We keep losing work to shops that can slow the ram down through the metal, so I want us to build our own straight-side servo stamping press. It stands on the floor, takes strip, and blanks, bends and coins. The buyers are mid-size stampers who change dies several times a week. Plan on 20 a year, at a build cost under €450,000 each.

It has to press with 1,750 kN from 3 mm above the bottom, over a stroke of at least 180 mm, and do 40 full strokes a minute. Long dies load the ram unevenly, so half that force may land 400 mm to one side of the centre. Dies are up to 1,600 mm long and 750 mm deep, with up to 1.3 t in the upper half, and their shut heights run from 480 to 570 mm. They clamp in 22 mm T-slots at 152.4 mm pitch, and the die carts deliver at 1,016 mm above the floor. If somebody leaves a slug in the die, the press should give way by at least 20 mm and not break.

Strip up to 600 mm wide comes through from the side. Feeders up to 2.5 m tall stand right against the press on either side, so keep that floor free. The halls give us 6.2 m of width with all doors shut, a 16 t crane with its hook at 10 m, 400 V three-phase on 80 A fuses, and air at 6 bar. Nobody may be able to reach the dies while it strokes in production.

# The design

**What the numbers ask for**

Pressing 1,750 kN over the last 3 mm takes 5.3 kJ, and forty strokes a minute leave 1.5 s for each. The hard case is the uneven one: 875 kN at 400 mm off centre is a tipping moment of 350 kN m. I size the press for 1,960 kN, which leaves 12% in hand.

**Two pressure points, not one**

With a single central point, the slide's guides would take the whole tipping moment. Their liners are 700 mm long, so they would see more than 350 / 0.7 = 500 kN. Two points 1,068 mm apart take it as push instead: the nearer one carries 875 × (0.5 + 400/1,068) = 765 kN, and each is sized for 980 kN. Each point has its own motor, and a linear scale at each end of the slide lets that motor correct its own side.

**Getting 980 kN from a bought ball screw**

The plain layout is a ball screw pushing straight down at each point. At the brief's 875 kN, a 40 mm lead, 3:1 belts and 87% assumed efficiency, the motor would have to give 875 × 40 / (2π × 3 × 0.87) = 2,130 N m. The 50 kW servo motor I want to buy peaks at 960 N m, or about 390 kN at the screw.

So each screw straightens a knuckle of two 450 mm links. At 3 mm above the bottom the links are bent 4.7°. The plunger then moves 73 mm per radian while the screw pushes on a lever of 247 mm, a gain of 3.4. The screw needs 291 kN, plus an estimated 57 kN for pin friction. The links give 2 × 450 × (1 − cos 38.9°) = 200 mm of stroke for 132 mm of screw travel.

The upper link is a triangle that hangs from a fixed pivot in the crown, and its third corner takes the push. That corner rises 131 mm over the stroke. A fixed screw would be bent by it, so the whole drive unit rocks about 5° on trunnions.

The knee and wrist pins are 140 mm in diameter, in CuSn12 bushes. At rated force they bear 980,000 / (140 × 148) = 47 MPa.

**A frame the crane can lift**

I estimate a one-piece frame at over 20 t, which the 16 t crane can't lift. The frame is therefore a bed, four uprights and a crown, located by rings and dowels and clamped by four tie rods with 100 mm shanks. Each rod is stretched to 1,200 kN, or 153 MPa. Together they clamp with 4,800 kN against 1,960 kN of pressing force, so the joints stay shut.

Bed and crown bend under load, so they are ductile iron GJS-600. The uprights stay in compression and are grey iron GJL-300, as is the slide.

**Setting the die height and giving way**

The bolster is 1,850 × 950 mm and the slide's face 1,850 × 850 mm, each with eleven T-slots. Two M160 × 6 screws join slide and plungers. One gear motor turns both and moves the shut height from 475 to 575 mm, with at least 191 mm of thread engaged.

Under each screw sits a 300 mm piston on oil. Its valve dumps at 153 bar, which is 70,700 mm² × 15.3 MPa = 1,080 kN, 10% above the point's rating. The slide then yields 25 mm.

**Power from an 80 A fuse**

Two 50 kW motors would overload that supply if they drew their peaks from the mains. A 200 mF capacitor bank on the 600 V link stores ½ × 0.2 × 600² = 36 kJ against 5.9 kJ for one full pressing. The main breaker can then be set to 72 A.

Two air balancers of 320 mm bore lift 38.7 kN each at 5 bar. By my estimate that just carries slide and die, so the motors mainly accelerate them. For stopping, two spring-applied shoes grip a drum on each screw with 2 × 15 kN × 0.4 × 0.225 m = 2,700 N m. I estimate that holding the slide at the top with no air takes 1,200 N m at each drum.

**Free floor and closed die space**

Cabinets beside the press would stand where the feeders go. They sit on platforms at 2,940 mm instead, next to the drive units, and nothing there hangs below 2,800 mm.

At the front a shutter comes down onto the bed, and a spring-driven bolt locks it. The press only strokes with that bolt home. At the rear a light curtain stands 475 mm from the bolster, which suits a slide that stops within 0.23 s of the beam being broken, since a hand covers 460 mm in that time. The side windows, where the strip runs through, are still open.

**How the pieces are made**

The frame parts are hollow boxes with ribs, bosses and pads. Welded from plate, each of those would be cut, prepared and welded separately. Sand casting would need lasting patterns and core boxes for every shape. Foam casting needs neither, nor any draft, which suits both twenty presses a year and the cost aim. It asks for even walls, here mostly 55 to 60 mm, radii of 40 to 45 mm at the cores' corners, and openings through which the sand gets in and out. The large castings are relieved before machining, and related bores are cut in one set-up.

The links are foam cast in steel. Their pins, the plungers and the tie rods are turned from 42CrMo4, and bushes from bronze tube. Decks, cabinets and most covers are laser-cut sheet, mostly folded, which needs no tooling. Motors, ball screws, bearings, belts, brake actuators, valves and most electrics are bought.

**Order of assembly**

Bed, feet and bolster come first, then uprights and gibs. The slide is built aside and lowered in, followed by balancers and shutter. The crown goes on, and the tie rods drop in from above and are tensioned.

Each knuckle is lowered with its plunger through a 350 mm wide opening in the crown, which passes the 340 mm plunger and, with 0.5 mm a side, the link's 349 mm hub. Each adjusting screw is then wound in on its own and the slide levelled; one gear tooth is 6 / 60 = 0.1 mm. Only then does the common pinion go in. Platforms, drive units, hoses, cables and guards follow.

**Check against the brief**

- Force: met by calculation. Each screw needs about 348 kN of its 390 kN peak at 1,960 kN; the friction share is to be tested.
- Off-centre load: met, 765 kN on a point rated at 980 kN. How level the slide stays is to be tested.
- Stroke: met, 200 mm.
- Forty strokes a minute: to be tested. The screw averages 176 mm/s and can run at 333 mm/s.
- Slowing through the metal: the servo motors allow it, with peak current for 3 s at a time; the control is to be tested.
- Dies: met in size. The front opening is 1,820 mm between the shutter's rails, shut height is 475 to 575 mm, and the bolster's top is at 1,016 mm. Slots and pitch are as asked. Their weight isn't settled: the balancers' 77 kN exceed a slide estimated at 5.5 t, a 1.3 t upper die and about 0.8 t of plungers and pins, 75 kN together, by only 3%, and their pressure falls as the slide rises. The slide has to be weighed and the lift worked out over the whole stroke.
- Giving way: the travel is there, 25 mm. Whether both sides let go fast enough, and together, is to be tested.
- Strip: met. The window is 889 mm wide, and the lamp's cord leaves about 330 mm on its side of the centre.
- Feeder room: met on the right along the frame's 1,700 mm of depth, with over 2,800 mm of height; console and pendant reach out in front of that. On the left it is just missed: a 12 mm drain hose near the floor and the lamp's cord hang just outside the frame. Both have to be led inside it before release.
- Width: met, 5,560 mm.
- Crane: the crown is the heaviest lift, estimated at 9 to 12 t and to be weighed. A tie rod's top reaches 8,605 mm as it goes in, under a 10 m hook.
- Supply: air met, at 5 bar. The breaker is set to 72 A; whether the mean draw stays below that is to be tested.
- Reaching the dies: missed at the sides, where so far the feeder has to bring its own guard. Before release the press needs an interlocked guard in each side window, with openings for strip and finished parts that have to be worked out so that no hand reaches the dies. The front is closed; the rear depends on the stopping time, which is to be tested with the curtain's and valves' response included; if it is too long, the curtain has to move back.
- Cost: not costed; the parts have to be priced against the €450,000 before release. Bought drives, foam castings and untooled sheet parts serve it.

Three weak spots stay open. The three M20 screws of each drive's bottom stop would see 390,000 / (3 × 245) = 530 MPa at peak thrust. A drive that runs into the stop at speed pushes harder, and that impact has to be worked out. At the slide's lowest, its guide posts stop only 21 mm above the drip trays, so the adjusting motor's limit switch must end its travel there. There is no ladder, so a fitter needs a mobile lift; buyers have yet to be asked whether they have one, and without it the press needs a ladder.

Two others are hazards, and both must be put right before release. The belts run uncovered, above 3,500 mm, which a fitter on the platforms can reach. Each drive needs a fixed belt guard, for which the hall leaves (6,200 − 5,560) / 2 = 320 mm a side. The balancer tank stays charged at lock-out and has to be drained before anyone works on it. That takes a lockable drain valve and a gauge within reach of the floor, to be used with the slide at the bottom. None of the changes due before release is in the model yet: its drain hose and lamp cord still hang outside the frame, its side windows and belts have no guards, and its balancer tank lacks that valve and gauge.

design.py (build123d, millimetres) builds the pieces and their assembly, and ends with product, the parts list, where each made piece names the folder of its shop programs. Part 1 of 10:

FILE: design.py
"""Two-point straight-side servo press, 1,960 kN: two rocking ball-screw units straighten two knuckles."""
import functools
import math
from typing import NamedTuple

from build123d import *


# A pair is a span (from, to). Frame sizes count from the press's centre on the floor.
SIDES = (-1, 1)
CORNERS = [(-1, -1), (1, -1), (-1, 1), (1, 1)]
PLAY, TIGHT, SQUEEZE = 0.1, 0.04, 0.16  # running clearance, interference of pressed bushes, and the share by which seals are squeezed
BUSH_ROOM = 0.0008  # the share by which the large bushes are bored over size
FORCE, SCREW_FORCE = 1960000, (130000, 390000)  # newtons: at the slide, and rated and peak at each screw
SHEET, SHEET_HEAVY = 2.28, 3.04
WHEEL_RELIEF, DRILL_POINT = (1, 1, 6), 0.3  # depth, radius and width of the groove at a ground shoulder; a 118 degree point's length in diameters
PLATE_5, PLATE_6, PLATE_10, PLATE_13, PLATE_19, PLATE_25, PLATE_38, PLATE_51 = 4.76, 6.35, 9.53, 12.7, 19.05, 25.4, 38.1, 50.8

# Frame
INNER_X, OUTER_X, WINDOW_Y, OUTER_Y, CORNER_R = 950, 1380, 889 / 2, 850, 100
SILL_Z, CROWN_Z, TOP_Z = 935, 3000, 4190
WALL, UPRIGHT_WALL, CORE_R = 60, 55, 40
STRIP_X, STRIP_Y = OUTER_X + 10, 497  # raised seat of the side covers
TIE_X, TIE_Y = 1085, 605
TIE_D, TIE_PITCH, TIE_SHANK, TIE_HOLE, TIE_Z = 110, 6, 100, 120, (80, 4495)
TIE_THREADS = (180, 340)  # lengths at the lower and upper end
NUT_D, NUT_H, LOCK_RING_H, TOMMY_D = 190, 130, 100, 24
CAP_H, CAP_SHOULDER, CAP_EAR, CAP_EYE_D, CAP_EYE_Z, CAP_TURN, CAP_THREAD, CAP_FILLET = 280, 105, 90, 56, 165, -48, 85, 16
RING_D, RING_H = 160, 40  # locating rings in the frame joints
FOOT_X, FOOT_Y, FOOT_SIZE, PAD_H = 1242, 708, (340, 400, 130), 35
FOOT_Z = PAD_H + FOOT_SIZE[2]
DUCT_X, DUCT_Y, DUCT_D = 1265, 730, 90  # way for hoses and cables through bed, uprights and crown

# Bed and bolster
BOLSTER, BOLSTER_Z = (1850, 950, 230), 1016
BED_Z = BOLSTER_Z - BOLSTER[2]
SLOT_COUNT, SLOT_PITCH = 11, 152.4
SLOT_THROAT, SLOT_ROOM, SLOT_ROOM_H, SLOT_DEPTH = 22, 38, 16, 44  # T-slot 22, ISO 650
BOLSTER_LIFT_X, BOLSTER_LIFT_D = 520, 30
BELLY_X, BELLY_Z, END_Z, SOFFIT_Z = 505, 20, 200, 222
STUB_X, STUB_Y = 1125, 600
BED_WEB_Y, CHORD_Y, CHORD_H, CHORD_ROOT_H = 370, 480, 135, 205
LIP_Y, LIP_Z, LIP_RISE_X, TROUGH_Y, TROUGH_Z = 570, (680, 848), (770, 850), (485, 535), 755
RIB_X, RIB_Y, RIB_KNEE_Z = (418, 472), 460, (310, 450)
RIB_HOSE_HOLE, RIB_SLING_HOLE = (415, 380, 80), (515, 510, 50)  # y, z, diameter
CORNER_POCKET_Y, CORNER_POCKET_Z, CORNER_POCKET_DEPTH = (715, 830), (315, 885), 18
CABLE_PORT_Y, CABLE_PORT_Z = (595, 730), (390, 630)
BAY_Y, BAY_Z = 330, (260, 840)  # oil unit's bay in each end of the bed
BAY_HOLE, GUTTER_W, GUTTER_DRAIN = (1260, 700, 110), 23, (-150, 767)  # from the bay to each corner, and round the bolster's ends
BOLSTER_DOWEL_X, SLIDE_DOWEL_X, UPRIGHT_DOWEL_AT = 700, 895, (1340, TIE_Y)  # a dowel squares each upright about its ring
FEEDER_PAD_X, FEEDER_PAD_Y, FEEDER_PAD_Z = 1393, (592, 748), (650, 1150)  # cast on bed and uprights, and milled; the frame's joint runs across them
FEEDER_PAD_TAPS = ((620, 720), (690, 880, 1110))

# Uprights and crown
COVER_RIB_X, COVER_Y, COVER_Z = 895, 823, (1957, 2975)
UPRIGHT_CORE_X, UPRIGHT_CORE_Z, DIAPHRAGM_Z = (1130, 1290), [(1750, 1930), (2150, 2400)], 2030
FEEDER_SLOT_Y, FEEDER_SLOT_Z, FEEDER_HOLE_Y, FEEDER_HOLE_Z = 728, (1477, 1546, 1677), 550, (1090, 1263)
LEDGE_Z, CROWN_WEB_Y = 3045, 365
FLANGE_Y, FLANGE_Z, FLARE_X, FLARE_Y = 430, 4150, 780, 590
CROWN_HOLE_X, CROWN_HOLE_Z = 975, [3080 + 258 * k for k in range(5)]
RECESS_Y, RECESS_Z, CROWN_CORE_HOLE = (520, 795), (3110, 4120), (732, 3850, 100)
LUG_X, LUG_Y, LUG_H = 780, (365, 405), 85
TOP_OPENING_X, TOP_OPENING_R, TUBE_WINDOW_Y, TUBE_WINDOW_Z = (300, 1000), 110, 150, (3560, 3940)
WEB_PAD, WEB_PAD_X, WEB_PAD_Z, WEB_PAD_TAPER = 45, 330, 3590, 150  # the webs thicken from the pivots to the tie rods
PIVOT_COVER_D, PIVOT_COVER_CIRCLE = 290, 240
PORT_D, PORT_COVER_D, RETAINER_BORE = 200, 254, 40  # rear ports to the drive pins and pivot pins
LINE_HOLE_Y, LINE_HOLE_Z, LINE_HOLE_D = (450, 750), ((3395, 3495, 3600), (3345, 3500, 3650)), 50  # for lines through the rear end blocks

# Knuckles
POINT_X, PIVOT_Z, STROKE, SHUT_HEIGHT = 534, 3945, 200, (475, 575)
LINK, ARM, ARM_ANGLE, KNEE_ANGLE = 450, 280, 25, 33
PIVOT_D, PIN_D, DRIVE_PIN_D, PIVOT_BUSH_D, LINK_BUSH_D, EYE_BUSH_D = 160, 140, 90, 185, 165, 105
HUB_R, LINK_R, EYE_R, BOSS_D = 130, 122, 80, 340
LINK_Y, FORK_Y, CHEEK_Y, HUB_Y, BOSS_Y = 80, 80.5, 150, 174.5, 175  # half widths
KEEPER, KEEPER_LAP, KEEPER_PITCH, KEEPER_RELIEF_D = (120, 44), 12, 76, 3.175
PLUNGER_D, PLUNGER_Z, PLUNGER_THREAD, PLUNGER_FILLET, NIPPLE_SEAT_R = 340, (-585, 115), 305, 5, 2  # its foot stays below the rod seal at the top stop
GUIDE_D, GUIDE_BORE, GUIDE_H, GUIDE_FLANGE_D, GUIDE_FLANGE_H, GUIDE_CIRCLE = 440, 370, 290, 540, 50, 490
GUIDE_BUSH_Z, GUIDE_SEAL_Z, GUIDE_SEAL_D = (-255, -40), (-280, -265), 360
PLUNGER_FORK_Z, PLUNGER_FLAT_Z, LINK_FORK_Z, PIN_END = -LINK_R - 10, -PIN_D / 2 - 8, -HUB_R - 20, CHEEK_Y + 10

# Slide; heights count from its face
SLIDE_X, SLIDE_Y, SLIDE_Z, SLIDE_PLATE_H = 925, 425, 1645, 95
DECK_Z, RIM_Z, GEAR_ROOM, RIM = 665, 740, (745, 210), (800, 280)
POST_X, POST_Y, LINER_Z, LINER_W = 810, 320, (360, 1060), 70  # the posts pass 21 over the drip trays and 73 under the air pipes
GIB, GIB_Z = (80, 85), (1830, 2900)  # width, height off the upright
GIB_SHOULDER, GIB_LEAD = (50, 30), (3, 20)  # each gib lies against a machined shoulder, which takes its guide load; its top leads the slide in
LINER_SHIM, LINER_SCREW_Y = 0.46, (-300, -100, 100, 300)
LINER_BACK = PLAY + PLATE_13 + LINER_SHIM
POT_D, POT_Z, PISTON_D, PISTON_Z, OVERLOAD_TRAVEL, POT_CIRCLE = 400, 410, 300, (525, 605), 25, 348
SUMP_D, SUMP_Z, SEAL_LEAD = 200, 460, (5, 9)  # the piston never covers the port; lead-in of sealed bores, on the diameter and along it
COLLAR_D, COLLAR_PLAY, GEAR_Z, GEAR_SEAT_D = 260, 1, (670, 730), 180
END_FLOAT = 0.4  # of each adjusting screw: 0.15 at least with its five sizes at their limits; the balancers take it up
THRUST_RING_D, THRUST_RING_Z, IDLER_COLLAR_D = 200, (GEAR_Z[1] + END_FLOAT - RIM_Z, PLATE_51 - 1), 75
CAP_GREASE_Z = PLATE_51 / 2  # way through each point cap to the groove of its thrust ring
ADJUST_D, ADJUST_PITCH, ADJUST_Z, ADJUST_RELIEF = 160, 6, (800, 1160), (4.5, 3, 16)
MODULE, PINION_TEETH, IDLER_TEETH, WHEEL_TEETH, BACKLASH = 6, 22, 48, 60, 0.4
IDLER_X, IDLER_PIN_D, IDLER_BUSH_D, IDLER_PIN_Z = MODULE * (PINION_TEETH + IDLER_TEETH) / 2, 50, 60, 615
WHEEL_KEY, PINION_KEY = (32, 18, 56, 11, 1), (12, 8, 56, 5, 0.5)  # width, height, length, depth in the shaft, radius in the seats
POINT_CAP, POINT_CAP_R, GEAR_COVER_X = (520, 560), 15, 272
GEAR_MOTOR_SHAFT, GEAR_MOTOR_SPIGOT, GEAR_MOTOR_CIRCLE, GEAR_MOTOR_FLANGE = 40, 180, 215, (250, 15)  # IEC B5 flange 250
GEAR_MOTOR_TERMINALS = (-150, 330, 145)
CAM_SWITCH = (90, 60)  # on the gear motor; its two cams drop the starter 1 beyond each end of the die height
EAR_Y, EAR_Z = 70, (330, 450)  # arms for the balancer rods
SCALE_Y, SCALE_HEAD_Z, SCALE, SCALE_HOLES, SCALE_HEAD = 640, 480, (62, 561, 37), 516, (22, 76)
SCALE_SLOT = 480  # leaves the blade 75 beyond stroke and die height at each end
SCALE_HEAD_Y, SCALE_FOOT_X = SCALE_Y - 43, (720, 795)
OVERLOAD_PORT_Z, OVERLOAD_BORE, OVERLOAD_PIPE = 478, 30, (42.4, 5, 85, 125)  # pipe: diameter, wall, bend radius, legs
STEM_D, STEM_SEAT_Y, STEM_FLATS, FITTING_STOP, LARGE_STUD_L = 60.3, POT_D / 2 - 3, 55, 24, 20
PUMP_Z, PUMP_PORT_X, PUMP_BLOCK_H, PUMP_MOTOR = 404, 45, 60, (-85, -40, 100)
PUMP_VALVE, PUMP_SWITCH_X, PUMP_TANK, PUMP_TANK_Y = (170, 76), 140, (480, 120, 145), 195  # the tank holds 7.5 litres, a full trip gives 3.5
STEM_WASHER = (49, 42, 2)
STEM_L = SLIDE_Y + PUMP_BLOCK_H - STEM_SEAT_Y - STEM_WASHER[2]
STEM_FLATS_Z = (STEM_L - 45, STEM_L - 20)

# Balancers
BALANCER_X, BALANCER_BORE, BARREL_D, BALANCER_CAP, BALANCER_BOLTS = 1160, 320, 342, 380, 310
BALANCER_CAP_H = 60  # with the slide at its highest, piston and rod are 60 short of the cap; the screws' stops hold it within 45
BARREL_Z, BALANCER_HEAD_H, BALANCER_ROD_D, ROD_THREAD, ROD_BUSH_D = (2480, CROWN_Z - BALANCER_CAP_H), 70, 63, 48, 75
BALANCER_PISTON_Z, PISTON_SOCKET = (1015, 1075), 12  # above the slide's face; the rod enters so far and is sealed there
ROD_END, ROD_FLATS, BARREL_SPIGOT, NUT_ROOM = 46, (55, 15, 55), 14, (100, 40)
# Bush and guide tapes have 0.2 a side, twice the gibs' play, and the piston's steel never meets the bore
ROD_BUSH_L, ROD_BUSH_BORE, PISTON_GAP = 45, BALANCER_ROD_D + 0.35, 1.4
GUIDE_TAPE, TAPE_GROOVE, TAPE_Z = (9.5, 2.5), (BALANCER_BORE - 5.4, 9.7), (12, 48)
# Each rod floats in its ear: two nuts, locked on each other, carry the slide on a spherical washer
ROD_FLOAT, ROD_TAIL, ROD_WASHER = 0.5, 115, (92, 50, 30)
ROD_SEAT_Z = EAR_Z[1] + ROD_FLOAT
BALANCER_Z = BARREL_Z[0] - BALANCER_HEAD_H
AIR_PORT_Z = BALANCER_Z + BALANCER_HEAD_H / 2

# Drive unit; u runs along the screw from the trunnions toward the knuckle, v upward
TRUNNION_X, TRUNNION_Z, TRUNNION_D, TRUNNION_FLANGE_D, TRUNNION_CIRCLE = 2200, 3748, 110, 185, 150
BRACKET_Y, BRACKET_Z, BRACKET_FLANGE, BRACKET_CHEEK_Y, BRACKET_NOSE_R = 370, (3260, 4110), 55, (175, 235), 110
BRACKET_BOLT_Y, BRACKET_DOWEL_Z, TRUNNION_BOSS_Y = 315, -60, 285  # a pin's seat is as long as it is wide, and bears 90 MPa at its edge at peak thrust
HOUSING_Y, HOUSING_U, HOUSING_PAD_Y, HOUSING_TOP, TRUNNION_FLOOR_Y = 170, 130, 200, 240, 115
TRUNNION_PIN_Z, TRUNNION_BUSH_FLANGE = (TRUNNION_FLOOR_Y + 2 - TRUNNION_BOSS_Y, 20), 150
TRUNNION_PIN_D, TRUNNION_BUSH_D, TRUNNION_BUSH_BORE = TRUNNION_D - 0.03, 125, TRUNNION_D + 0.14  # the pin is a close fit in its seat
TRUNNION_BUSH_Z = (TRUNNION_FLOOR_Y + 1 - HOUSING_Y, BRACKET_CHEEK_Y[0] - HOUSING_Y - PLAY)
APRON_U, APRON_Y, APRON_V = (-195, -115), 360, (-450, 160)
THRUST_BORE, THRUST_D, THRUST_H, WEB_U, WEB_BORE = 100, 210, 67, (-77, -17), 150  # bearing 29420
LOCK_NUT_D, LOCK_NUT_H, SEAL_BORE, SEAL_D, SEAL_H, SEAL_COVER_D, SEAL_COVER_H = 130, 22, 90, 120, 12, 280, 18
SCREW_D, SCREW_LEAD, SCREW_U, SCREW_END_D, SCREW_COLLAR_D = 100, 40, (80, 595), 80, 165  # the nut meets a buffer 3 past the top of the stroke and 13 past the bottom, and the rim of its cup 4 later
BALL_NUT_D, BALL_NUT_L, BALL_NUT_FLANGE, BALL_NUT_CIRCLE = 170, 300, 40, 196
TUBE_D, TUBE_L, TUBE_GUIDED, TUBE_NECK_D, EYE_L, EYE_THREAD, EYE_PITCH, EYE_STUD = 220, 1080, 600, 120, 180, 80, 4, 90
EYE_PILOT_D, EYE_PILOT_L, EYE_PIN_Z, TUBE_BORE_L, CAM_Z, CAM_DEPTH = 70, 150, -127, 530, (180, 220), 5
EYE_SEAT_Z = TUBE_L - EYE_PILOT_L - 5
SLEEVE_D, SLEEVE_L, SLEEVE_BUSH_D, SLEEVE_BUSH_L, SLEEVE_FLANGE, SLEEVE_CIRCLE = 286, 610, 240, 100, (336, 25), 308
SLEEVE_BORE, SLEEVE_BUSH_Z, SLEEVE_SPIGOT, SLEEVE_GUTTER, WIPER_H = TUBE_D + 12, 490, (250, 8), (266, (462, 480)), 15
SWITCH_Z, SWITCH_D, BREATHER_Z, SHIELD, SHIELD_CIRCLE = (205, 383), 18, 428, (460, 336), 263
SPOUT_D, SPOUT_WALL, SPOUT_Z = 12.7, 1.2, (-25, 155)
BUFFER_H, SEAL_COVER_BORE, SEAL_COVER_SPIGOT = 33, SEAL_BORE + 12, 8
BUFFER_D, BUFFER_STROKE, CUP_D, CUP_BORE, CUP_FLOOR = 140, 4, 162, 148, 8  # a rim bears 115 MPa at peak thrust; at about that thrust the pulley's locking ring slips
BUFFER_WASHER_H, BUFFER_CIRCLE = 45, 46  # its three screws bear 530 MPa at peak thrust
NEEDLE_D, NEEDLE_Z, NEEDLE_BOSS = 110, (-19, 6), (150, -22)  # bearing NK 90/25, between the cover's shoulder and its seal, takes the pull of the belts
PULLEY_U, DRUM_U, DRUM_D, DRUM_WEB, PULLEY_HUB_D, DRUM_CIRCLE = (-505, -315), (-315, -225), 450, 14, 130, 170
DRUM_BORE, DRUM_R = 420, 10
BELT_PITCH, BELT_W, BELT_STEP, BELT_TEETH, MOTOR_TEETH, SCREW_TEETH = 14, 55, 62, 132, 32, 96  # 14M round-tooth belt
BELT_BACK, BELT_LAND, BELT_TOOTH, BELT_CENTRES = 2.6, 1.4, [(4.5, 0), (3.9, 3.6), (1.7, 5.7)], 453.4
BELT_GROOVE = (9.525, 6.2, 1)  # width and depth of the round-bottomed grooves, radius of their edges
MOUNT_U, MOUNT_Y, MOUNT_V, MOUNT_LUG_V, SHIM = -272, 230, (170, 640), 760, PLATE_10
# Without its shims the mount stands lower and the belts have 18 of slack. Two screws jack it up until they are taut, and shims milled to suit slide in from the sides
SHELF_BOLT_U, SHELF_BOLT_Y, JACK_U, JACK_L, SHIM_U, SHIM_W = (-20, 100), 172, -165, 60, -140, 80
GUSSET = [(MOUNT_U, 225), (-215, 175), (-45, 460), (-160, 585), (MOUNT_U, 585)]
MOTOR_FLANGE, MOTOR_FLANGE_H, MOTOR_BODY, MOTOR_L, MOTOR_SPIGOT, MOTOR_CIRCLE = 300, 25, 280, 650, 250, 350
MOTOR_SHAFT_D, MOTOR_SHAFT_L = 60, 238
LOCKING_L, SCREW_LOCKING_D, MOTOR_LOCKING_D = 28, 120, 90
PULLEY_FLANGE_D, PULLEY_STEP, PULLEY_WASHER_D, WASHER_SPIGOT, LOCKING_DEPTH, FLANGE_CIRCLE = 165, (120, 5), 150, 4, 16, 110
BRAKE_U, BRAKE_GAP, LINING, SHOE, SHOE_BACK_Y = -270, 1, 8, (80, 140), 300
BRAKE_BLOCK_Y, BRAKE_BLOCK_U, BRAKE_BLOCK_V, BRAKE_WALL = (245, 365), -335, 120, 30
SHOE_POCKET, SHOE_R, SHOE_SOCKET, SHOE_SCREW_Y = 60, 12, 20, 255  # the rod stands in a plain socket, and is screwed on through the lining
BRAKE_PLATE_V = (-390, 150)
CHAMBER_D, CHAMBER_L, CHAMBER_ROD_D, CHAMBER_STUDS, CHAMBER_PORT_Z = 230, 125, 20, 100, 20  # 5 bar on a piston of 210 lifts springs of 15 kN
BRAKE_VALVE, BRAKE_VALVE_V, BRAKE_PORT_Z = (200, 110, 85), -310, 35

# Air tank
TANK_Y, TANK_Z, TANK_D, TANK_WALL, TANK_X, TANK_DISH = -620, 3335, 323.85, 6.35, 755, 100
SADDLE_X, SADDLE_W, SADDLE_Y, SADDLE_EAR_Z, SADDLE_FOOT = 560, 57, 200, (3180, 3280), 25
STRAP_D, STRAP_ROD, STRAP_THREAD = 12, 11.112, 40  # M12 rolled on 7/16 rod
OUTLET_X, OUTLET_Z, OUTLET_D, PIPE_FLANGE, PIPE_FLANGE_CIRCLE, FLANGE_HUB = 348, 3135, 48, (125, 16), 95, (56, 30)
PIPE_D, PIPE_WALL, PIPE_R, PIPE_Z, PIPE_TURN = 42.4, 3.2, 85, 2945, (860, -345)  # the air loses 0.6 bar at full speed
G114, G114_PITCH, PIPE_THREAD, AIR_BORE = 41.91, 2.309, 34, 36  # G1 1/4 thread and its length on the pipes
SOCKET_D, SOCKET_H, G34, G34_PITCH, RELIEF_X, INLET_X, DRAIN_X = 44, 25, 26.44, 1.814, -208, 198, 140  # G3/4 ports
REGULATOR_AT, REGULATOR_PORT_H, REGULATOR_H, DRAIN_AT = (560, -330), 65, 210, (-350, -795)
CHECK_COIL, CHECK_COIL_Z, CHECK_TURN, CHECK_LEAD_AT = (32, 70), 28, -45, (-450, 3320)  # the coil that opens the tank's check valve stands behind it
INLET_PIPE_H, DISTRIBUTOR_AT, DISTRIBUTOR = 165, (1255, 725), (150, 150, 60)
SERVICE_UNIT_AT, SERVICE_OUTLET_X, MANIFOLD_AT, COUPLING_AT, CONDENSATE_AT = (1120, 1300), 1215, (1190, 1530), (1220, 1300), (-750, 2870)
AIR_D, BRAKE_LINE_Z, PUMP_HOSE_AT = 12, 3600, (420, 720)
PORT_WALL, PORT_RECESS_D = 16, 44  # a wall is cored out to this behind a bulkhead fitting

# Lubrication
OIL_D, OILWAY_D, OIL_GROOVE, OILWAY_Y = 8, 8, (12, 2), HUB_Y - LINK_Y  # lines, drillings, width and depth of the bushes' grooves
DIVIDER, DIVIDER_Z, DIVIDER_PITCH, WEB_CLIP_X, WEB_CLIP_STANDOFF = (90, 170, 50), 3380, 30, 560, 14
HOUSING_LINE_Z, GUIDE_LINE_AT, SLIDE_LINE_AT, CROWN_DRAIN_AT = DIVIDER_Z + DIVIDER_PITCH / 2, (400, 420), (700, 690), (1210, 260)
HOUSING_PORT_V, GALLERY_X, GALLERY_Z, LINER_GROOVE = 200, 825, 640, (6.35, 1.5, 24)
# A jet in each eye bush feeds the push tube's bore, where the screw dips in oil up to two overflows; from there the oil runs through the whole nut.
EYE_JET_D, EYE_JET_ANGLE, OVERFLOW_D, OVERFLOW_Z = 1.2, 20, 20, 285
EYE_OILWAY_X = EYE_BUSH_D / 2 * math.sin(math.radians(EYE_JET_ANGLE))
RETURN_AT, RETURN_D, RETURN_PORT_Y, RETURN_HOSE_HOLE = (980, 810), 12, 250, (100, 640, 60)  # galleries in the bed keep the gibs' oil apart from the trough
WASTE_CAN, WASTE_CAN_X, WASTE_NECK = (200, 300, 350), -1150, (60, 20)  # takes what runs off the bolster
DRIP_TRAY, DRIP_LIP, DRIP_H, DRIP_FLOOR, DRIP_SCREW = GIB[1] + 5, 15, 30, 8, (-45, GIB[0] / 2)
DRIP_DRAIN, DRIP_DRAIN_Z = (975, 510), GIB_Z[0] - DRIP_H + DRIP_FLOOR + OILWAY_D / 2 + 1
GAUGE_AT = (1100, 2250)

# Covers and guards
COVER_SCREW_X, COVER_SCREW_Z = 920, [2023 + 210 * k for k in range(5)]
SIDE_COVER_Z, SIDE_SCREW_Y, SIDE_SCREW_Z = (1655, 2935), 472, (1750, 2150, 2550, 2905)
BED_COVER_Y, BED_COVER_Z = 570, (205, 905)
SHUTTER_X, SHUTTER_Y, SHUTTER_Z, SHUTTER_BAR = 940, -715, (1795, 2930), (25.4, 88.9)
SHUTTER_TRAVEL = SHUTTER_Z[0] - SILL_Z  # it shuts onto the bed, below the top of the bolster
SILL_Y, SILL_X, SILL_STEP_Y, SHUTTER_TAG = BOLSTER[1] / 2 + 6, (855, 880), 530, (20, 36, 19)  # a sill closes the floor from each guard to the bolster
RAIL_H, RAIL_Y, RAIL_Z, RAIL_L, LATCH_X = 40, (-25, 42), 1920, 1580, 922
HANDLE_W, HANDLE_H, HANDLE_D, SHUTTER_FACE = 150, 42, 12.7, SHUTTER_BAR[0] / 2 - 2
REEL_D, REEL_FOOT, REEL_DRUM_R, ROPE_Y, ROPE_HOOK = 200, (260, 70, 6), 80, SHUTTER_Y + 55, 20  # a spring reel under the crown carries the shutter by a stile on its back
REEL_Z, STILE_INSET = CROWN_Z - REEL_FOOT[2] - REEL_D, 15
# Behind the front cover a lintel closes the way over the shut shutter, which stands 5 from it and 50 above its underside
LINTEL_Z, LINTEL_H, LINTEL_GAP, LINTEL_TAB_Y, LINTEL_SCREW_H = 2020, 30, 5, (-794, -744), 19
# A spring shoots the guard lock's bolt over the shut shutter's top edge; anywhere else the panel stands in its way
GUARD_BOLT, GUARD_BOLT_TRAVEL, GUARD_CASE, GUARD_LEAD_Z = (12, (-11, 50)), 20, ((LATCH_X - INNER_X, 20), (-20, 140), (1, 55)), 2365
GUARD_BOLT_Z = SHUTTER_Z[1] - SHUTTER_TRAVEL + GUARD_BOLT[0] / 2 + 2
CURTAIN_Y, CURTAIN_Z, CURTAIN, CURTAIN_EAR = 790, 1525, (31, 630, 37), 18
# On its brakes alone the slide stops in 0.23 s, in which a hand goes 460: the rear beams stand 475 from the bolster, and reach from the sill to above the cover's edge
REAR_CURTAIN_Y, REAR_CURTAIN_Z, REAR_CURTAIN = BOLSTER[1] / 2 + 475, 1465, (31, 1080, 37)
CURTAIN_CHEEK_Y, CURTAIN_CHEEK_Z, REAR_SILL_LIP, REAR_STOP_AT = (790, REAR_CURTAIN_Y + 25), (880, 2050), 55, (1112, 1600)
SILL_RIB_X = 285  # ribs stand on the bed's lip, so that a setter may kneel on the rear sill
GUARD_Y, GUARD_LIP, GUARD_Z = (-868, -815), 26, (1115, 1890)
STOP_PLATE, STOP_PLATE_AT, RATING_PLATE, RATING_PLATE_AT = (215, 215), (-1112, 1228), (120, 200), (-1157, 1636)
LAMP_X, LAMP_Z, LAMP_L, SHELF_X, SHELF_Z, SHELF, SAFETY_BLOCK = -1300, 1595, 555, -1145, 1455, (380, 95, 55), (400, 76.2)
BLOCK_X, BLOCK_THREAD, BLOCK_ROOM_D, BLOCK_NUT_L, BLOCK_HEAD = -1140, 48, 50, 100, (74, 30)  # on its screw the block opens from 430 to 775, the most daylight, with 55 of thread still in
VALVE_BRACKET, CLAMP_VALVE, CLAMP_VALVE_AT = [(-850, 268), (-574, 268), (-800, 760), (-850, 760)], (110, 84, 55), (-735, 340)
HOSE_D, HOSE_PITCH, HOSE_CLIP_AT, BULKHEAD_X, BULKHEAD_Y, BULKHEAD_H = 22, 26, (-35, 401), 1030, (-728, -772), 22
TANK_CLIP_X, TANK_CLIP_STANDOFF, VALVE_PORT_PITCH = 215, 16, 40
HOOK, HOOK_AT, HOOK_ANGLE, LAMP_SOCKET_AT, LAMP_SOCKET_H = (150, 28, 32), (-1043, 1426), -38, (-1060, 1040), 14
FEEDER_TAPS_X, FEEDER_TAPS_Y = (1095, 1200, 1305), (100, 300)
SPARE_TAPS, CROWN_TAPS_Y, CROWN_TAPS_Z, INNER_TAP_AT = [(-1275, 1335), (-1245, 1335), (-1275, 1115)], (-790, -705), (3295, 3495), (-710, 1010)  # open threads for accessories
SHUTTER_HOLE_X = (-785, 880)

# Platforms and cabinets
PLATFORM_Z, TRAY_X, TRAY_Y, TRAY_H = 2940, (OUTER_X, 2320), (-480, 450), 260
HATCH_X, HATCH_Y, HATCH_LAP = (1580, 2260), (-445, -55), 28
REAR_DECK_X, REAR_DECK_Y, REAR_DECK_H = (1395, 2780), (450, 1340), 75
BEARER_X, BEARER_Y, BEARER_W, BEARER_H = (1700, 2260), (290, 1320), 110, (70, 30)
AMPLIFIER_BOX, AMPLIFIER_X, BASE_Z, BASE_H, BASE_GAP = (865, 332, 1197), 1920, 2995, 40, 8
SILL, OUTRIGGER_X = (76.2, 50.8), (1625, 2225)
POWER_BOX, POWER_X, POWER_Y, POWER_ROOF_H = (1290, 800, 920), 2123, 925, 30
POWER_DOOR, POWER_DOOR_PITCH, POWER_DOOR_Z = (560, 720), 620, 3410
CABINET_LIP, GLAND_LIP, MOUNTING_H, AMPLIFIER_PLATE, POWER_PLATE = 30, 130, 25, (740, 1040), (1060, 760)
DOOR_H, DOOR_LAP, DOOR_SWINGS, LOCK_INSET, HINGE_D, HINGE_L, HINGE_OFF, HINGE_INSET = 20, 12, (110, 171.5, 150, 158.5, 150), 28, 14, 40, 9, 100
CROSS_DUCT, CROSS_DUCT_X, CROSS_DUCT_Z, CROSS_DUCT_Y = (76.2, 101.6), 1550, 3095, (-503, 554)  # from each amplifier cabinet to the one behind it
DUCT_TIE_Y, DUCT_TIE_HOLE = CROSS_DUCT_Y[1] - 10, 6  # at its rear mouth the link cable is tied to the floor and the control cable to the roof
TRUNK, TRUNK_Y, TRUNK_Z, TRUNK_TAB, TRUNK_LID_H, TRUNK_BOLTS = (120, 80), 960, 3080, 50, 30, (70, -35)  # one length between the rear cabinets
TRUNK_TIE_X, TRUNK_TIE_Y, TIE_SLOT = (-1339, -139, 139, 1339), (-46, -34, -14, 16, 46), (12, 4)  # a cable lies between each two slots
CRADLE_HORN, TRUNK_LID_SCREW_X = (15, 20), 900  # at its middle the trunk lies in a cradle on the walkway; a step of 1.5 kN on it gives 75 MPa
TRUNK_DRAIN, TRUNK_DRAIN_X = (6, 14, 14), 370  # slots across the folds: they drain the trunk and vent its lid
# The railing stands 1100 above the walkway and its toe board 100, ISO 14122-3; a self-closing gate lets a fitter in from a lift
RAILING_TUBE, RAILING_X, RAILING_H, RAILING_R, KNEE_RAIL_H, TOE_BOARD_H = (38.1, 3.2, 6.4), (320, 1370), 1085, 120, 600, 105
RAILING_Y, WALKWAY_Z, WALKWAY_RIB = REAR_DECK_Y[1] + 25, PLATFORM_Z + PLATE_5, (50, 40, 125)
GATE_H, GATE_D, GATE_AXIS, GATE_BARS, GATE_PLATE, GATE_KNUCKLE = 715, 25, (40, 19), (-160, 370), (38, 440, 12), (38, 30)
STAY, STAY_Y, STAY_Z, RECESS_DEPTH = (70, 100), 600, 3740, 15
AMPLIFIER_SIDE_X, POWER_SIDE_X = AMPLIFIER_X - AMPLIFIER_BOX[0] / 2, POWER_X - POWER_BOX[0] / 2
BUS_X, BUS_CLIP_Y, BOND_AT, BOND_SILL_X = -1530, (-430, -75), (-660, 3022), -2150  # leads under the left tray

# Electrics
UNITS = {  # bought units that are screwed to a plate: width, height, depth
    "Servo amplifier": (380, 700, 260), "Supply module": (380, 620, 300), "Capacitor bank": (380, 620, 380), "Line reactor": (240, 260, 200),
    "Control transformer": (300, 280, 240), "Main breaker": (105, 165, 90), "Line contactor": (90, 130, 115)}
RAIL_UNITS = {  # and those that snap on a rail
    "Press controller": (300, 140, 130), "Safety relay": (90, 110, 115), "Control supply": (85, 125, 125), "Branch breaker": (54, 90, 70),
    "Reversing starter": (90, 170, 120), "Pump starter": (55, 170, 120), "Terminal strip": (190, 60, 55), "Field station": (190, 70, 60)}
TERMINAL_STEP, RAIL_STEP, TERMINAL_PITCH, POWER_PITCH = (25, 35), (10, 24), 5.2, 20
DIN_RAIL, DIN_RAILS = (35, 27, 7.5, 1), {"Long rail": 700, "Middle rail": 500, "Short rail": 260}  # top-hat rail 35 x 7.5, IEC 60715
ROW_Y, WIRE_DUCT_AT, WIRE_DUCT, DUCT_SLOT, DUCT_SLOT_PITCH = (200, -80), (-100, 60), (850, 40, 80), 12, 25
STATION_X, STATION_Z, SHORT_RAIL_X, POWER_COLUMN_X, AMPLIFIER_OFF = 1698, 3325, 1728, 450, 130
BOARD, BOARD_AT, BOARD_HOLES, BOARD_SPACER = (100, 70, 1.6), (1720, 3085), (86, 56), (8, 10)
EARTH_BAR, EARTH_HOLES, EARTH_WIRE_AT, EARTH_STUD_X = (150, 25.4), (-60, -20, 20, 60), (865, 3300), -1325
FAN, FAN_CUT, FAN_DEPTH, BARB = (204, 204, 12), (177, 177), 90, 0.7
ISOLATOR, ISOLATOR_AT, ISOLATOR_LID_H, ISOLATOR_WALL, ISOLATOR_SWITCH, ISOLATOR_SHAFT = (200, 300, 110), (-1060, 1450), 30, 4, (90, 90, 80), 10
MAINS_STANDOFF, CLEAT_Z, CLEAT_FOOT = 32, (2000, 2750, 3400), (28, 6)  # the mains cable rises from the isolator behind the rear left upright
EARTH_TAB, DOOR_TAB_AT, FRAME_TAB_AT = (6.3, 0.8, 10), (-60, -40), (12, -200)  # tabs count from the middle of a door's hinged edge
EARTH_TIE_X, EARTH_TIES = 550, {f"earth {k + 1}": 240 - 120 * k for k in range(5)}  # from the earth terminal on the main breaker, down beside the contactors
LINK_STRIP_X, LINK_ENTRIES, ENTRY_TIE_Y = -225, {"left": -60, "main": 10, "fan": 75}, -238  # cables are tied below their terminals
TIE_WING, TIE_BRIDGE = 50, 18  # the control plate is wider toward the outside; ties pass through two slots
LACING_D, LACING_Y, LACING_Z, PENDANT_BAR_Y = 9.525, -1008, 1357, 55  # bars behind the buttons of console and pendant
TIE_RAIL, TIE_RAIL_FOOT, TIE_RAIL_X, TIE_RAIL_Y = (600, 80, 35), 25, 2000, (-714, 910)  # slotted top hats, spot-welded to the cabinets' floors, hold the heavy cables
TIE_SHELF_L, TIE_SHELF_AT, TIE_SLOT_PITCH, TIE_LANE = 400, (-2100, 676, 3802), 50, 28  # and a shelf above the control plate the mains cable
LEAD_D, LINK_D, EARTH_CORE_D = 6, 12, 9
LARGE_GLAND, SMALL_GLAND, LOOM_GLAND, DRIVE_GLAND, LEAD_GLAND = (40, 24.5, 50), (20, 9, 24), (40, 28, 46), (25, 14.5, 30), (20, LEAD_D, 24)  # thread, cable, across flats
LOOM_Y, LOOM_Z, PUMP_CABLE_Z, LOOM_HOLE, DRIVE_LOOM_Z, BRAKE_LEAD_Z, SUPPLY_AT = 590, 3200, 3150, 60, 4140, 3260, (OUTER_Y + MAINS_STANDOFF, 3795)
SLIDE_CABLE_AT, SLIDE_CABLE_Z, CLIP_STANDOFF = (-348, 620), 3140, 8
CURTAIN_LEAD_AT, GAUGE_LEAD_AT, SCALE_LEAD_AT, OVERLOAD_LEAD_AT, VALVE_LEAD_AT = (768, {-1: 1985, 1: 1890}), (1200, 2350), (840, 715), (-230, 730), (-760, 350)
INNER_PORT_Y, SHUTTER_LEAD_Z, SHUTTER_SWITCH_Z, BLOCK_SOCKET_Z, WEB_LEAD_AT, TRAY_CLIP_AT = 545, 1225, 1165, 1400, (300, 3500), (2200, 3170)
CONSOLE_CABLE_AT, CONSOLE_CABLE_Z, ARM_CABLE_X, CABLE_HOLE = (1155, -1040), 540, 1215, 40
BUS_WALL_AT, BUS_DECK_Y, REGULATOR_LEAD_Z = (-690, 3090), 800, 3800

# Console and pendant
CONSOLE, CONSOLE_X, CONSOLE_Y, CONSOLE_Z, EYE_BOLT_X = (435, 255, 1372), 1247, -1170, 635, 180
CONSOLE_DOOR, CONSOLE_DOOR_Z, CONSOLE_WINDOW, WINDOW_OFF, BOW_X, BOW_L = (400, 605), 965, (305, 535), 8, -107, 96
SCREEN_Z, SCREEN_FRAME, HMI, HMI_CUT, HMI_VIEW, HMI_BACK = 1720, (432, 370, PLATE_13), (415, 310), (396, 291), (310, 240), 75
BUTTON_PANEL, BUTTON_PANEL_Z = (420, 235), 1402
BUTTON_SPOTS = [(x, z) for x in (-150, -112, -74, 105, 145) for z in (-18, -73)] + [(66, 8)]
STOP_SPOT, BUTTON_HOLE, BUTTON_THREAD = (0, -48), 22.3, 22  # 22 mm devices
VENT_Y, VENT_Z, VENT, VENT_COUNT, VENT_PITCH = -985, 960, (75, 6), 17, 12
SIDE_BOX, SIDE_BOX_Z, SIDE_BOX_LEAD, SERVICE_PORT, SERVICE_PORT_AT = (100, 240, 60), 1715, 12, (106, 50, 10), (1213, 1980)
RAIL_HOLE_Y, RAIL_HOLE_Z = -1094, (795, 1000, 1205)
CONSOLE_BRACKET, CONSOLE_BRACKET_X, CONSOLE_WEB_X, CONSOLE_PLATE_X, CONSOLE_PLATE_Z = (320, 300, 160), 1210, 60, (1030, 1330), (370, 720)
ARM_PLATE_X, ARM_PLATE_Z, ARM_AT, ARM_Z, ARM_TUBE, ARM_REACH = (980, 1280), (1885, 2195), (1330, -950), (2072, 2187), 75, 835
PENDANT, PENDANT_X, PENDANT_Z = (380, 150, 158), 2300, 1462

def swung(length, angle):
    """How far outward and down a link of that length reaches at an angle from plumb."""
    return Vector(-length * math.sin(math.radians(angle)), 0, -length * math.cos(math.radians(angle)))


PIVOT, TRUNNION = Vector(-POINT_X, 0, PIVOT_Z), Vector(-TRUNNION_X, 0, TRUNNION_Z)
KNEE = PIVOT + swung(LINK, KNEE_ANGLE)
WRIST = KNEE + swung(LINK, -KNEE_ANGLE)
DRIVE_PIN = PIVOT + swung(ARM, ARM_ANGLE + KNEE_ANGLE)
REACH = (DRIVE_PIN - TRUNNION).length
TILT = math.degrees(math.asin((DRIVE_PIN.Z - TRUNNION_Z) / REACH))
BALL_NUT_U = REACH - EYE_L - TUBE_L - BALL_NUT_FLANGE
LIFT = WRIST.Z - (PIVOT_Z - 2 * LINK)
TOP_ANGLE = math.degrees(math.acos(1 - STROKE / (2 * LINK)))
SCREW_TRAVEL = [(PIVOT + swung(ARM, ARM_ANGLE + angle) - TRUNNION).length - REACH for angle in (TOP_ANGLE, 0)]
DIE_HEIGHT = SLIDE_Z - LIFT - BOLSTER_Z

# Metric threads: pitch, clearance hole, cap head, key, hexagon, bolt head height, nut height
METRIC = {4: (0.7, 4.5, 7, 3, 7, 2.8, 3.2), 5: (0.8, 5.5, 8.5, 4, 8, 3.5, 4.7), 6: (1, 6.6, 10, 5, 10, 4, 5.2), 8: (1.25, 9, 13, 6, 13, 5.3, 6.8),
          10: (1.5, 11, 16, 8, 16, 6.4, 8.4), 12: (1.75, 13.5, 18, 10, 18, 7.5, 10.8), 16: (2, 17.5, 24, 14, 24, 10, 14.8),
          20: (2.5, 22, 30, 17, 30, 12.5, 18), 24: (3, 26, 36, 19, 36, 15, 21.5), 30: (3.5, 33, 45, 22, 46, 18.7, 25.6), 48: (5, 52, 72, 36, 75, 30, 38)}
BUTTON_HEADS = {4: (7.6, 2.2, 2.5), 5: (9.5, 2.75, 3), 6: (10.5, 3.3, 4), 8: (14, 4.4, 5)}
CAP, HEX, BUTTON, STUD = "ISO4762", "ISO4017", "ISO7380", "ROD"
PORTS = {"G1/8": (9.73, 0.907, 10), "G1/2": (20.96, 1.814, 18), "G3/4": (G34, G34_PITCH, 22), "G1 1/4": (G114, G114_PITCH, 25),
         "M10": (10, 1, 10), "M12": (12, 1, 30), "M16": (16, 1.5, 13), "M18": (18, 1, 26), "M20": (20, 1.5, 20), "M40": (40, 1.5, 10)}  # diameter, pitch, depth
O_RINGS = {"Guide O-ring": (448, 4), "Barrel O-ring": (329, 4), "Sleeve O-ring": (262, 4), "Cover O-ring": (218, 4), "Pipe O-ring": (50, 3), "Piston O-ring": (62, 3)}  # bore, cord
O_RING_ROOM = (1.35, 0.8)  # width and depth of a groove, in cords
DOWELS = {"Bolster dowel": (30, 80), "Frame dowel": (30, 80), "Slide dowel": (20, 50), "Eye dowel": (20, TUBE_NECK_D)}
SET_SCREWS = {"Pin plug": (16, 16), "Gallery plug": (16, 16), "Housing plug": (8, 8), "Bush screw": (12, 40)}


# ---------------------------------------------------------------- features

CUT = Mode.SUBTRACT
UP, DOWN, LEFT, RIGHT, FRONT, REAR = (0, 0, 1), (0, 0, -1), (-1, 0, 0), (1, 0, 0), (0, -1, 0), (0, 1, 0)
ON_BASE = (Align.CENTER, Align.CENTER, Align.MIN)
SKETCH_PLANES = {"X": (Plane.YZ, RIGHT), "Y": (Plane.XZ, REAR), "Z": (Plane.XY, UP)}


def both(half):
    return -half, half


def about(middle, size):
    return middle - size / 2, middle + size / 2


def mid(span):
    return (span[0] + span[1]) / 2


def extent(span):
    return span[1] - span[0]


def facing(point, out):
    """A place whose z points out of a face; on an upright face its y points up."""
    across = Vector(UP).cross(Vector(out))
    return Location(Plane(point, x_dir=across if across.length else RIGHT, z_dir=out))


def bolt_circle(d, count, z=0, start=0):
    return [(d / 2 * math.cos(a), d / 2 * math.sin(a), z) for a in (math.radians(start + 360 * k / count) for k in range(count))]


def grid(xs, ys, z=0):
    return [(x, y, z) for x in xs for y in ys]


def outline(corners):
    """A sketch through corners (u, v), or (u, v, radius) where they are rounded."""
    with BuildSketch(mode=Mode.PRIVATE) as sketch:
        with BuildLine():
            Polyline(*[c[:2] for c in corners], close=True)
        make_face()
        for u, v, radius in (c for c in corners if len(c) > 2 and c[2]):
            fillet(sketch.vertices().sort_by_distance((u, v, 0))[0], radius)
    return sketch.sketch


def oblong(u, v, radius=0):
    return [(u[0], v[0], radius), (u[1], v[0], radius), (u[1], v[1], radius), (u[0], v[1], radius)]


def octagon(width, height, cut):
    u, v = width / 2, height / 2
    return [(u - cut, -v), (u, cut - v), (u, v - cut), (u - cut, v), (cut - u, v), (-u, v - cut), (-u, cut - v), (cut - u, -v)]


def band(circles):
    """A sketch of arcs and tangents round circles (u, v, radius), given anticlockwise."""
    def rim(circle, angle):
        return circle[0] + circle[2] * math.cos(angle), circle[1] + circle[2] * math.sin(angle)

    pairs = list(zip(circles, circles[1:] + circles[:1]))
    normals = [math.atan2(b[1] - a[1], b[0] - a[0]) - math.acos((a[2] - b[2]) / math.dist(a[:2], b[:2])) for a, b in pairs]
    with BuildSketch(mode=Mode.PRIVATE) as sketch:
        with BuildLine():
            for (a, b), here, onward in zip(pairs, normals, normals[1:] + normals[:1]):
                Line(rim(a, here), rim(b, here))
                ThreePointArc(rim(b, here), rim(b, here + (onward - here) % math.tau / 2), rim(b, onward))
        make_face()
    return sketch.sketch


def prism(axis, section, span, mode=Mode.ADD):
    """Extrudes corners or a sketch over a span of an axis; X takes (y, z), Y (x, z) and Z (x, y)."""
    plane, way = SKETCH_PLANES[axis]
    sketch = outline(section) if isinstance(section, list) else section
    extrude(Pos(Vector(way) * min(span)) * (plane * sketch), amount=abs(extent(span)), dir=way, mode=mode)


def block(x, y, z, mode=Mode.ADD):
    with Locations((mid(x), mid(y), mid(z))):
        Box(abs(extent(x)), abs(extent(y)), abs(extent(z)), mode=mode)


def slab(size, z, radius=0, mode=Mode.ADD, at=(0, 0)):
    prism("Z", oblong(about(at[0], size[0]), about(at[1], size[1]), radius), z, mode)


def rod(axis, d, span, *centres, mode=Mode.ADD):
    """Cylinders over a span of an axis, with centres given as for prism."""
    plane, way = SKETCH_PLANES[axis]
    with Locations(*[facing(plane.from_local_coords(c[:2]) + Vector(way) * min(span), way) for c in centres or [(0, 0)]]):
        Cylinder(d / 2, abs(extent(span)), align=ON_BASE, mode=mode)


def bore(axis, d, span, *centres):
    rod(axis, d, span, *centres, mode=CUT)


def turned(corners, mode=Mode.ADD):
    """Revolves corners (diameter, z) or (diameter, z, radius) about Z."""
    revolve(Plane.XZ * outline([(c[0] / 2, *c[1:]) for c in corners]), Axis.Z, mode=mode)


def sleeve(outside, inside, z, lead=0):
    """A ring or, with no bore, a pin, whose outer edges have a lead-in."""
    rim = [(outside - 2 * lead, z[0]), (outside, z[0] + lead), (outside, z[1] - lead), (outside - 2 * lead, z[1])] if lead else [(outside, z[0]), (outside, z[1])]
    turned([(inside, z[0]), *rim, (inside, z[1])])


def hexagon(flats, z, mode=Mode.ADD):
    prism("Z", [c[:2] for c in bolt_circle(flats / math.cos(math.pi / 6), 6)], z, mode)


def bend_radius(thickness):
    return thickness * (1 if thickness < 4 else 1.25)


def folded(axis, path, thickness, span):
    """Sheet with square bends; the metal lies to the left of the path."""
    points = [Vector(p) for p in path]
    lefts = [Vector(UP).cross((b - a).normalized()) for a, b in zip(points, points[1:])]
    near, far, inside = [], [], bend_radius(thickness)
    for point, a, b in zip(points, lefts[:1] + lefts, lefts + lefts[-1:]):
        turn, other = round(a.cross(b).Z), point + (a + b) * (thickness / (1 + a.dot(b)))
        radii = {0: (0, 0), 1: (inside + thickness, inside), -1: (inside, inside + thickness)}[turn]
        near.append((point.X, point.Y, radii[0]))
        far.append((other.X, other.Y, radii[1]))
    prism(axis, near + far[::-1], span)


def corner_relief(thickness):
    return bend_radius(thickness) + thickness + 0.5


def pan(size, z, thickness):
    """Sheet with its outer face at z[0] and four flanges that end at z[1], relieved at the corners."""
    for axis, across, along in (("Y", size[0], size[1]), ("X", size[1], size[0])):
        path = [(-across / 2, z[1]), (-across / 2, z[0]), (across / 2, z[0]), (across / 2, z[1])]
        folded(axis, path if z[1] > z[0] else path[::-1], thickness, both(along / 2 - corner_relief(thickness)))


def piped(points, d, wall=0, radius=0, tangents=None):
    """Rod, pipe or hose through points: bent at a radius, or else flowing."""
    with BuildLine(mode=Mode.PRIVATE) as line:
        if radius:
            FilletPolyline(*points, radius=radius)
        else:
            Spline(*points, tangents=tangents)
    path = line.wire()
    with BuildSketch(Plane(path @ 0, z_dir=path % 0), mode=Mode.PRIVATE) as section:
        Circle(d / 2)
        if wall:
            Circle(d / 2 - wall, mode=CUT)
    sweep(section.sketch, path)

def spur_gear(teeth):
    """A sketch of 20 degree involute teeth, one of them on +x."""
    pitch, pressure, depth = MODULE * teeth / 2, math.radians(20), 1.25 * MODULE
    base, tip, root = pitch * math.cos(pressure), pitch + MODULE, pitch - depth
    half_tooth, run_out = (math.pi * MODULE - BACKLASH) / 4, depth / math.tan(pressure)
    start = math.hypot(root, run_out)

    def involute(r):
        roll = math.acos(base / r)
        return r, half_tooth / pitch + math.tan(pressure) - pressure - math.tan(roll) + roll

    def root_curve(share):
        along, rounding = share * run_out, 0.12 * MODULE * (1 - share)
        return math.hypot(root, along), (half_tooth + depth * math.tan(pressure) + rounding + along) / pitch - math.atan2(along, root)

    def on_tooth(k, side, r, half):
        return r * math.cos(k * math.tau / teeth + side * half), r * math.sin(k * math.tau / teeth + side * half)

    flank = [root_curve(0), root_curve(0.55), *map(involute, (start, mid((start, pitch)), pitch, mid((pitch, tip)), tip))]
    edges = []
    for k in range(teeth):
        edges += [Edge.make_three_point_arc(*[on_tooth(k, side, *point) for point in flank[n:n + 3]]) for side in SIDES for n in (0, 2, 4)]
        edges.append(Edge.make_three_point_arc(on_tooth(k, -1, *flank[-1]), on_tooth(k, 0, tip, 0), on_tooth(k, 1, *flank[-1])))
        edges.append(Edge.make_three_point_arc(on_tooth(k, 1, *flank[0]), on_tooth(k + 0.5, 0, root, 0), on_tooth(k + 1, -1, *flank[0])))
    return Face(Wire(edges))


def belt_tooth(middle):
    """One tooth as (along the pitch line, outside it)."""
    return [(middle + side * along, -BELT_LAND - depth) for side in SIDES for along, depth in BELT_TOOTH[::-side]]


def pitch_radius(teeth):
    return teeth * BELT_PITCH / math.tau


def tip_diameter(teeth):
    return 2 * (pitch_radius(teeth) - BELT_LAND)


def belt_groove(teeth):
    """Corners of the groove that lies on +x."""
    width, depth, edge = BELT_GROOVE
    tip, mouth = tip_diameter(teeth) / 2, width / 2 + edge
    land = math.sqrt(tip ** 2 - mouth ** 2) + PLAY / 4
    half = [(tip - depth, width / 2, width / 2 - PLAY / 4), (land, width / 2, edge), (land, mouth + 0.5), (tip + 1, mouth + 0.5)]
    return half + [(x, -y, *radius) for x, y, *radius in half[::-1]]


def toothed_pulley(teeth):
    """A sketch of a 14M pulley."""
    groove = outline(belt_groove(teeth))
    with BuildSketch(mode=Mode.PRIVATE) as sketch:
        Circle(tip_diameter(teeth) / 2)
        with PolarLocations(0, teeth):
            add(groove, mode=CUT)
    return sketch.sketch


def t_slots(face_z, inward, length):
    lip, floor = face_z + inward * (SLOT_DEPTH - SLOT_ROOM_H), face_z + inward * SLOT_DEPTH
    with GridLocations(SLOT_PITCH, 0, SLOT_COUNT, 1):
        block(both(SLOT_THROAT / 2), both(length / 2), (face_z, lip), CUT)
        block(both(SLOT_ROOM / 2), both(length / 2), (lip, floor), CUT)


def o_ring_groove(name, face_z, inward):
    """Corners (diameter, z) of the groove for an O-ring in a face."""
    inside, cord = O_RINGS[name]
    return oblong(about(inside + cord, 2 * O_RING_ROOM[0] * cord), sorted((face_z, face_z + inward * O_RING_ROOM[1] * cord)))


def relief(d, pitch, shoulder_z, toward):
    """Corners (diameter, z) of the groove in which an outside thread ends."""
    return oblong((d - 1.5 * pitch, d), sorted((shoulder_z, shoulder_z + toward * 2.5 * pitch)))


def undercut(d, pitch, end_z, toward):
    """Diameter and span of the groove in which an inside thread ends."""
    return d + 1, sorted((end_z, end_z + toward * 2.5 * pitch))


def shoulder_relief(d, shoulder_z, toward, size=WHEEL_RELIEF):
    """Corners (diameter, z) of the round-cornered groove in which a journal or thread of a hardened piece ends."""
    depth, radius, width = size
    return [(d + 1, shoulder_z + toward * width), (d - 2 * depth, shoulder_z + toward * width / 2, radius), (d - 2 * depth, shoulder_z, radius), (d + 1, shoulder_z)]


def spanner_flats(across, z):
    for side in SIDES:
        block(both(across), (side * across / 2, side * across), z, CUT)


def key_outline(key, z):
    width, height, length = key[:3]
    return band([(0, end, width / 2) for end in about(z, length - width)])


def key_seat(key, shaft_d, z):
    """The room for a parallel key in the +x side of a shaft."""
    depth, radius = key[3:]
    with BuildPart(mode=Mode.PRIVATE) as seat:
        prism("X", key_outline(key, z), (shaft_d / 2 - depth, shaft_d / 2))
        fillet(seat.edges().group_by(Axis.X)[0], radius)
    return seat.part


def keyway_corners(key, shaft_d):
    width, height, length, depth, radius = key
    top, half = shaft_d / 2 + height - depth + 0.3, (width + PLAY) / 2
    return [(0, -half), (top, -half, radius), (top, half, radius), (0, half)]


def keyway(key, shaft_d, z):
    bore("Z", shaft_d, z)
    prism("Z", keyway_corners(key, shaft_d), z, CUT)


# ---------------------------------------------------------------- places

ENDS = [Rot(0, 0, 0), Rot(0, 0, 180)]  # the right drive is the left one turned about the press's centre
ALONG_X, ALONG_Y = Rot(0, 90, 0), Rot(-90, 0, 0)
UPRIGHTS = ("Front left upright", "Front right upright", "Rear left upright", "Rear right upright")
TRAYS = ("Left drive tray", "Right drive tray")
SLIDE = Pos(0, 0, SLIDE_Z)


def each(places, *offsets):
    return [place * offset for place in places for offset in offsets]


def high(z):
    return Pos(0, 0, z)


def on_screw(u, v=0):
    return each(UNIT, Pos(u, 0, v) * ALONG_X)


def keepers(pin, d):
    return [pin * facing((0, side * CHEEK_Y, d / 2 - KEEPER_LAP + KEEPER[1] / 2), (0, side, 0)) for side in SIDES]


def on_sides(x, y, z):
    return [facing((side * x, y, z), (side, 0, 0)) for side in SIDES]


def radial(d, z, angle=0):
    """A place on a cylinder about z, facing outward."""
    return Rot(0, 0, angle) * facing((d / 2, 0, z), RIGHT)


def on_cabinet(side, y, z):
    """A place on the wall that a cabinet turns to the crown."""
    return facing((side * (POWER_SIDE_X if y > 0 else AMPLIFIER_SIDE_X), y, z), (-side, 0, 0))


def on_plates(walls, x, z):
    """Places on the mounting plates of a left and a right cabinet."""
    return [Pos(side * x - wall.position.X, 0, z - wall.position.Z) * wall * high(MOUNTING_H) for side, wall in zip(SIDES, walls)]


def in_groove(name, faces):
    """Where an O-ring lies in faces whose z points out of its groove."""
    return each(faces, high((0.5 - O_RING_ROOM[1]) * O_RINGS[name][1]))


TIES = [Pos(sx * TIE_X, sy * TIE_Y) for sx, sy in CORNERS]
POINTS = each(ENDS, Pos(-POINT_X, 0, SLIDE_Z))
IDLERS = each(ENDS, Pos(-IDLER_X, 0, SLIDE_Z))
BALANCERS = [Pos(side * BALANCER_X, 0) for side in SIDES]
UNDER_EAR = SLIDE * high(EAR_Z[0]) * Rot(180, 0, 0)
UPPER_LINK = each(ENDS, Pos(PIVOT) * Rot(0, KNEE_ANGLE, 0))
LOWER_LINK = each(ENDS, Pos(WRIST) * Rot(0, -KNEE_ANGLE, 0))
ON_ARM = Rot(0, ARM_ANGLE, 0) * high(-ARM)
UNIT = each(ENDS, Pos(TRUNNION) * Rot(0, -TILT, 0))
BRAKES = each(UNIT, *[Pos(BRAKE_U, 0, 0) * Rot(-90 * side, 0, 0) for side in SIDES])
TANK = Pos(0, TANK_Y, TANK_Z)
TANK_PORTS = [TANK * Pos(RELIEF_X, 0), TANK * Pos(INLET_X, 0), TANK * Pos(DRAIN_X, 0) * Rot(180, 0, 0)]
PORT_MOUTHS = each(TANK_PORTS, high(TANK_D / 2 + SOCKET_H))
STRAP_Y = (TANK_D + STRAP_D) / 2
SHELF_V = HOUSING_TOP + SHIM
AMPLIFIER_Y = TRAY_Y[0] - BASE_GAP - AMPLIFIER_BOX[1] / 2
AMPLIFIER_BOXES = [Pos(side * AMPLIFIER_X, AMPLIFIER_Y, BASE_Z + SHEET_HEAVY) for side in SIDES]
POWER_BOXES = [Pos(side * POWER_X, POWER_Y, PLATFORM_Z + PLATE_5) for side in SIDES]
AMPLIFIER_WALLS = each(AMPLIFIER_BOXES, facing((0, SHEET - AMPLIFIER_BOX[1] / 2, AMPLIFIER_BOX[2] / 2), REAR))
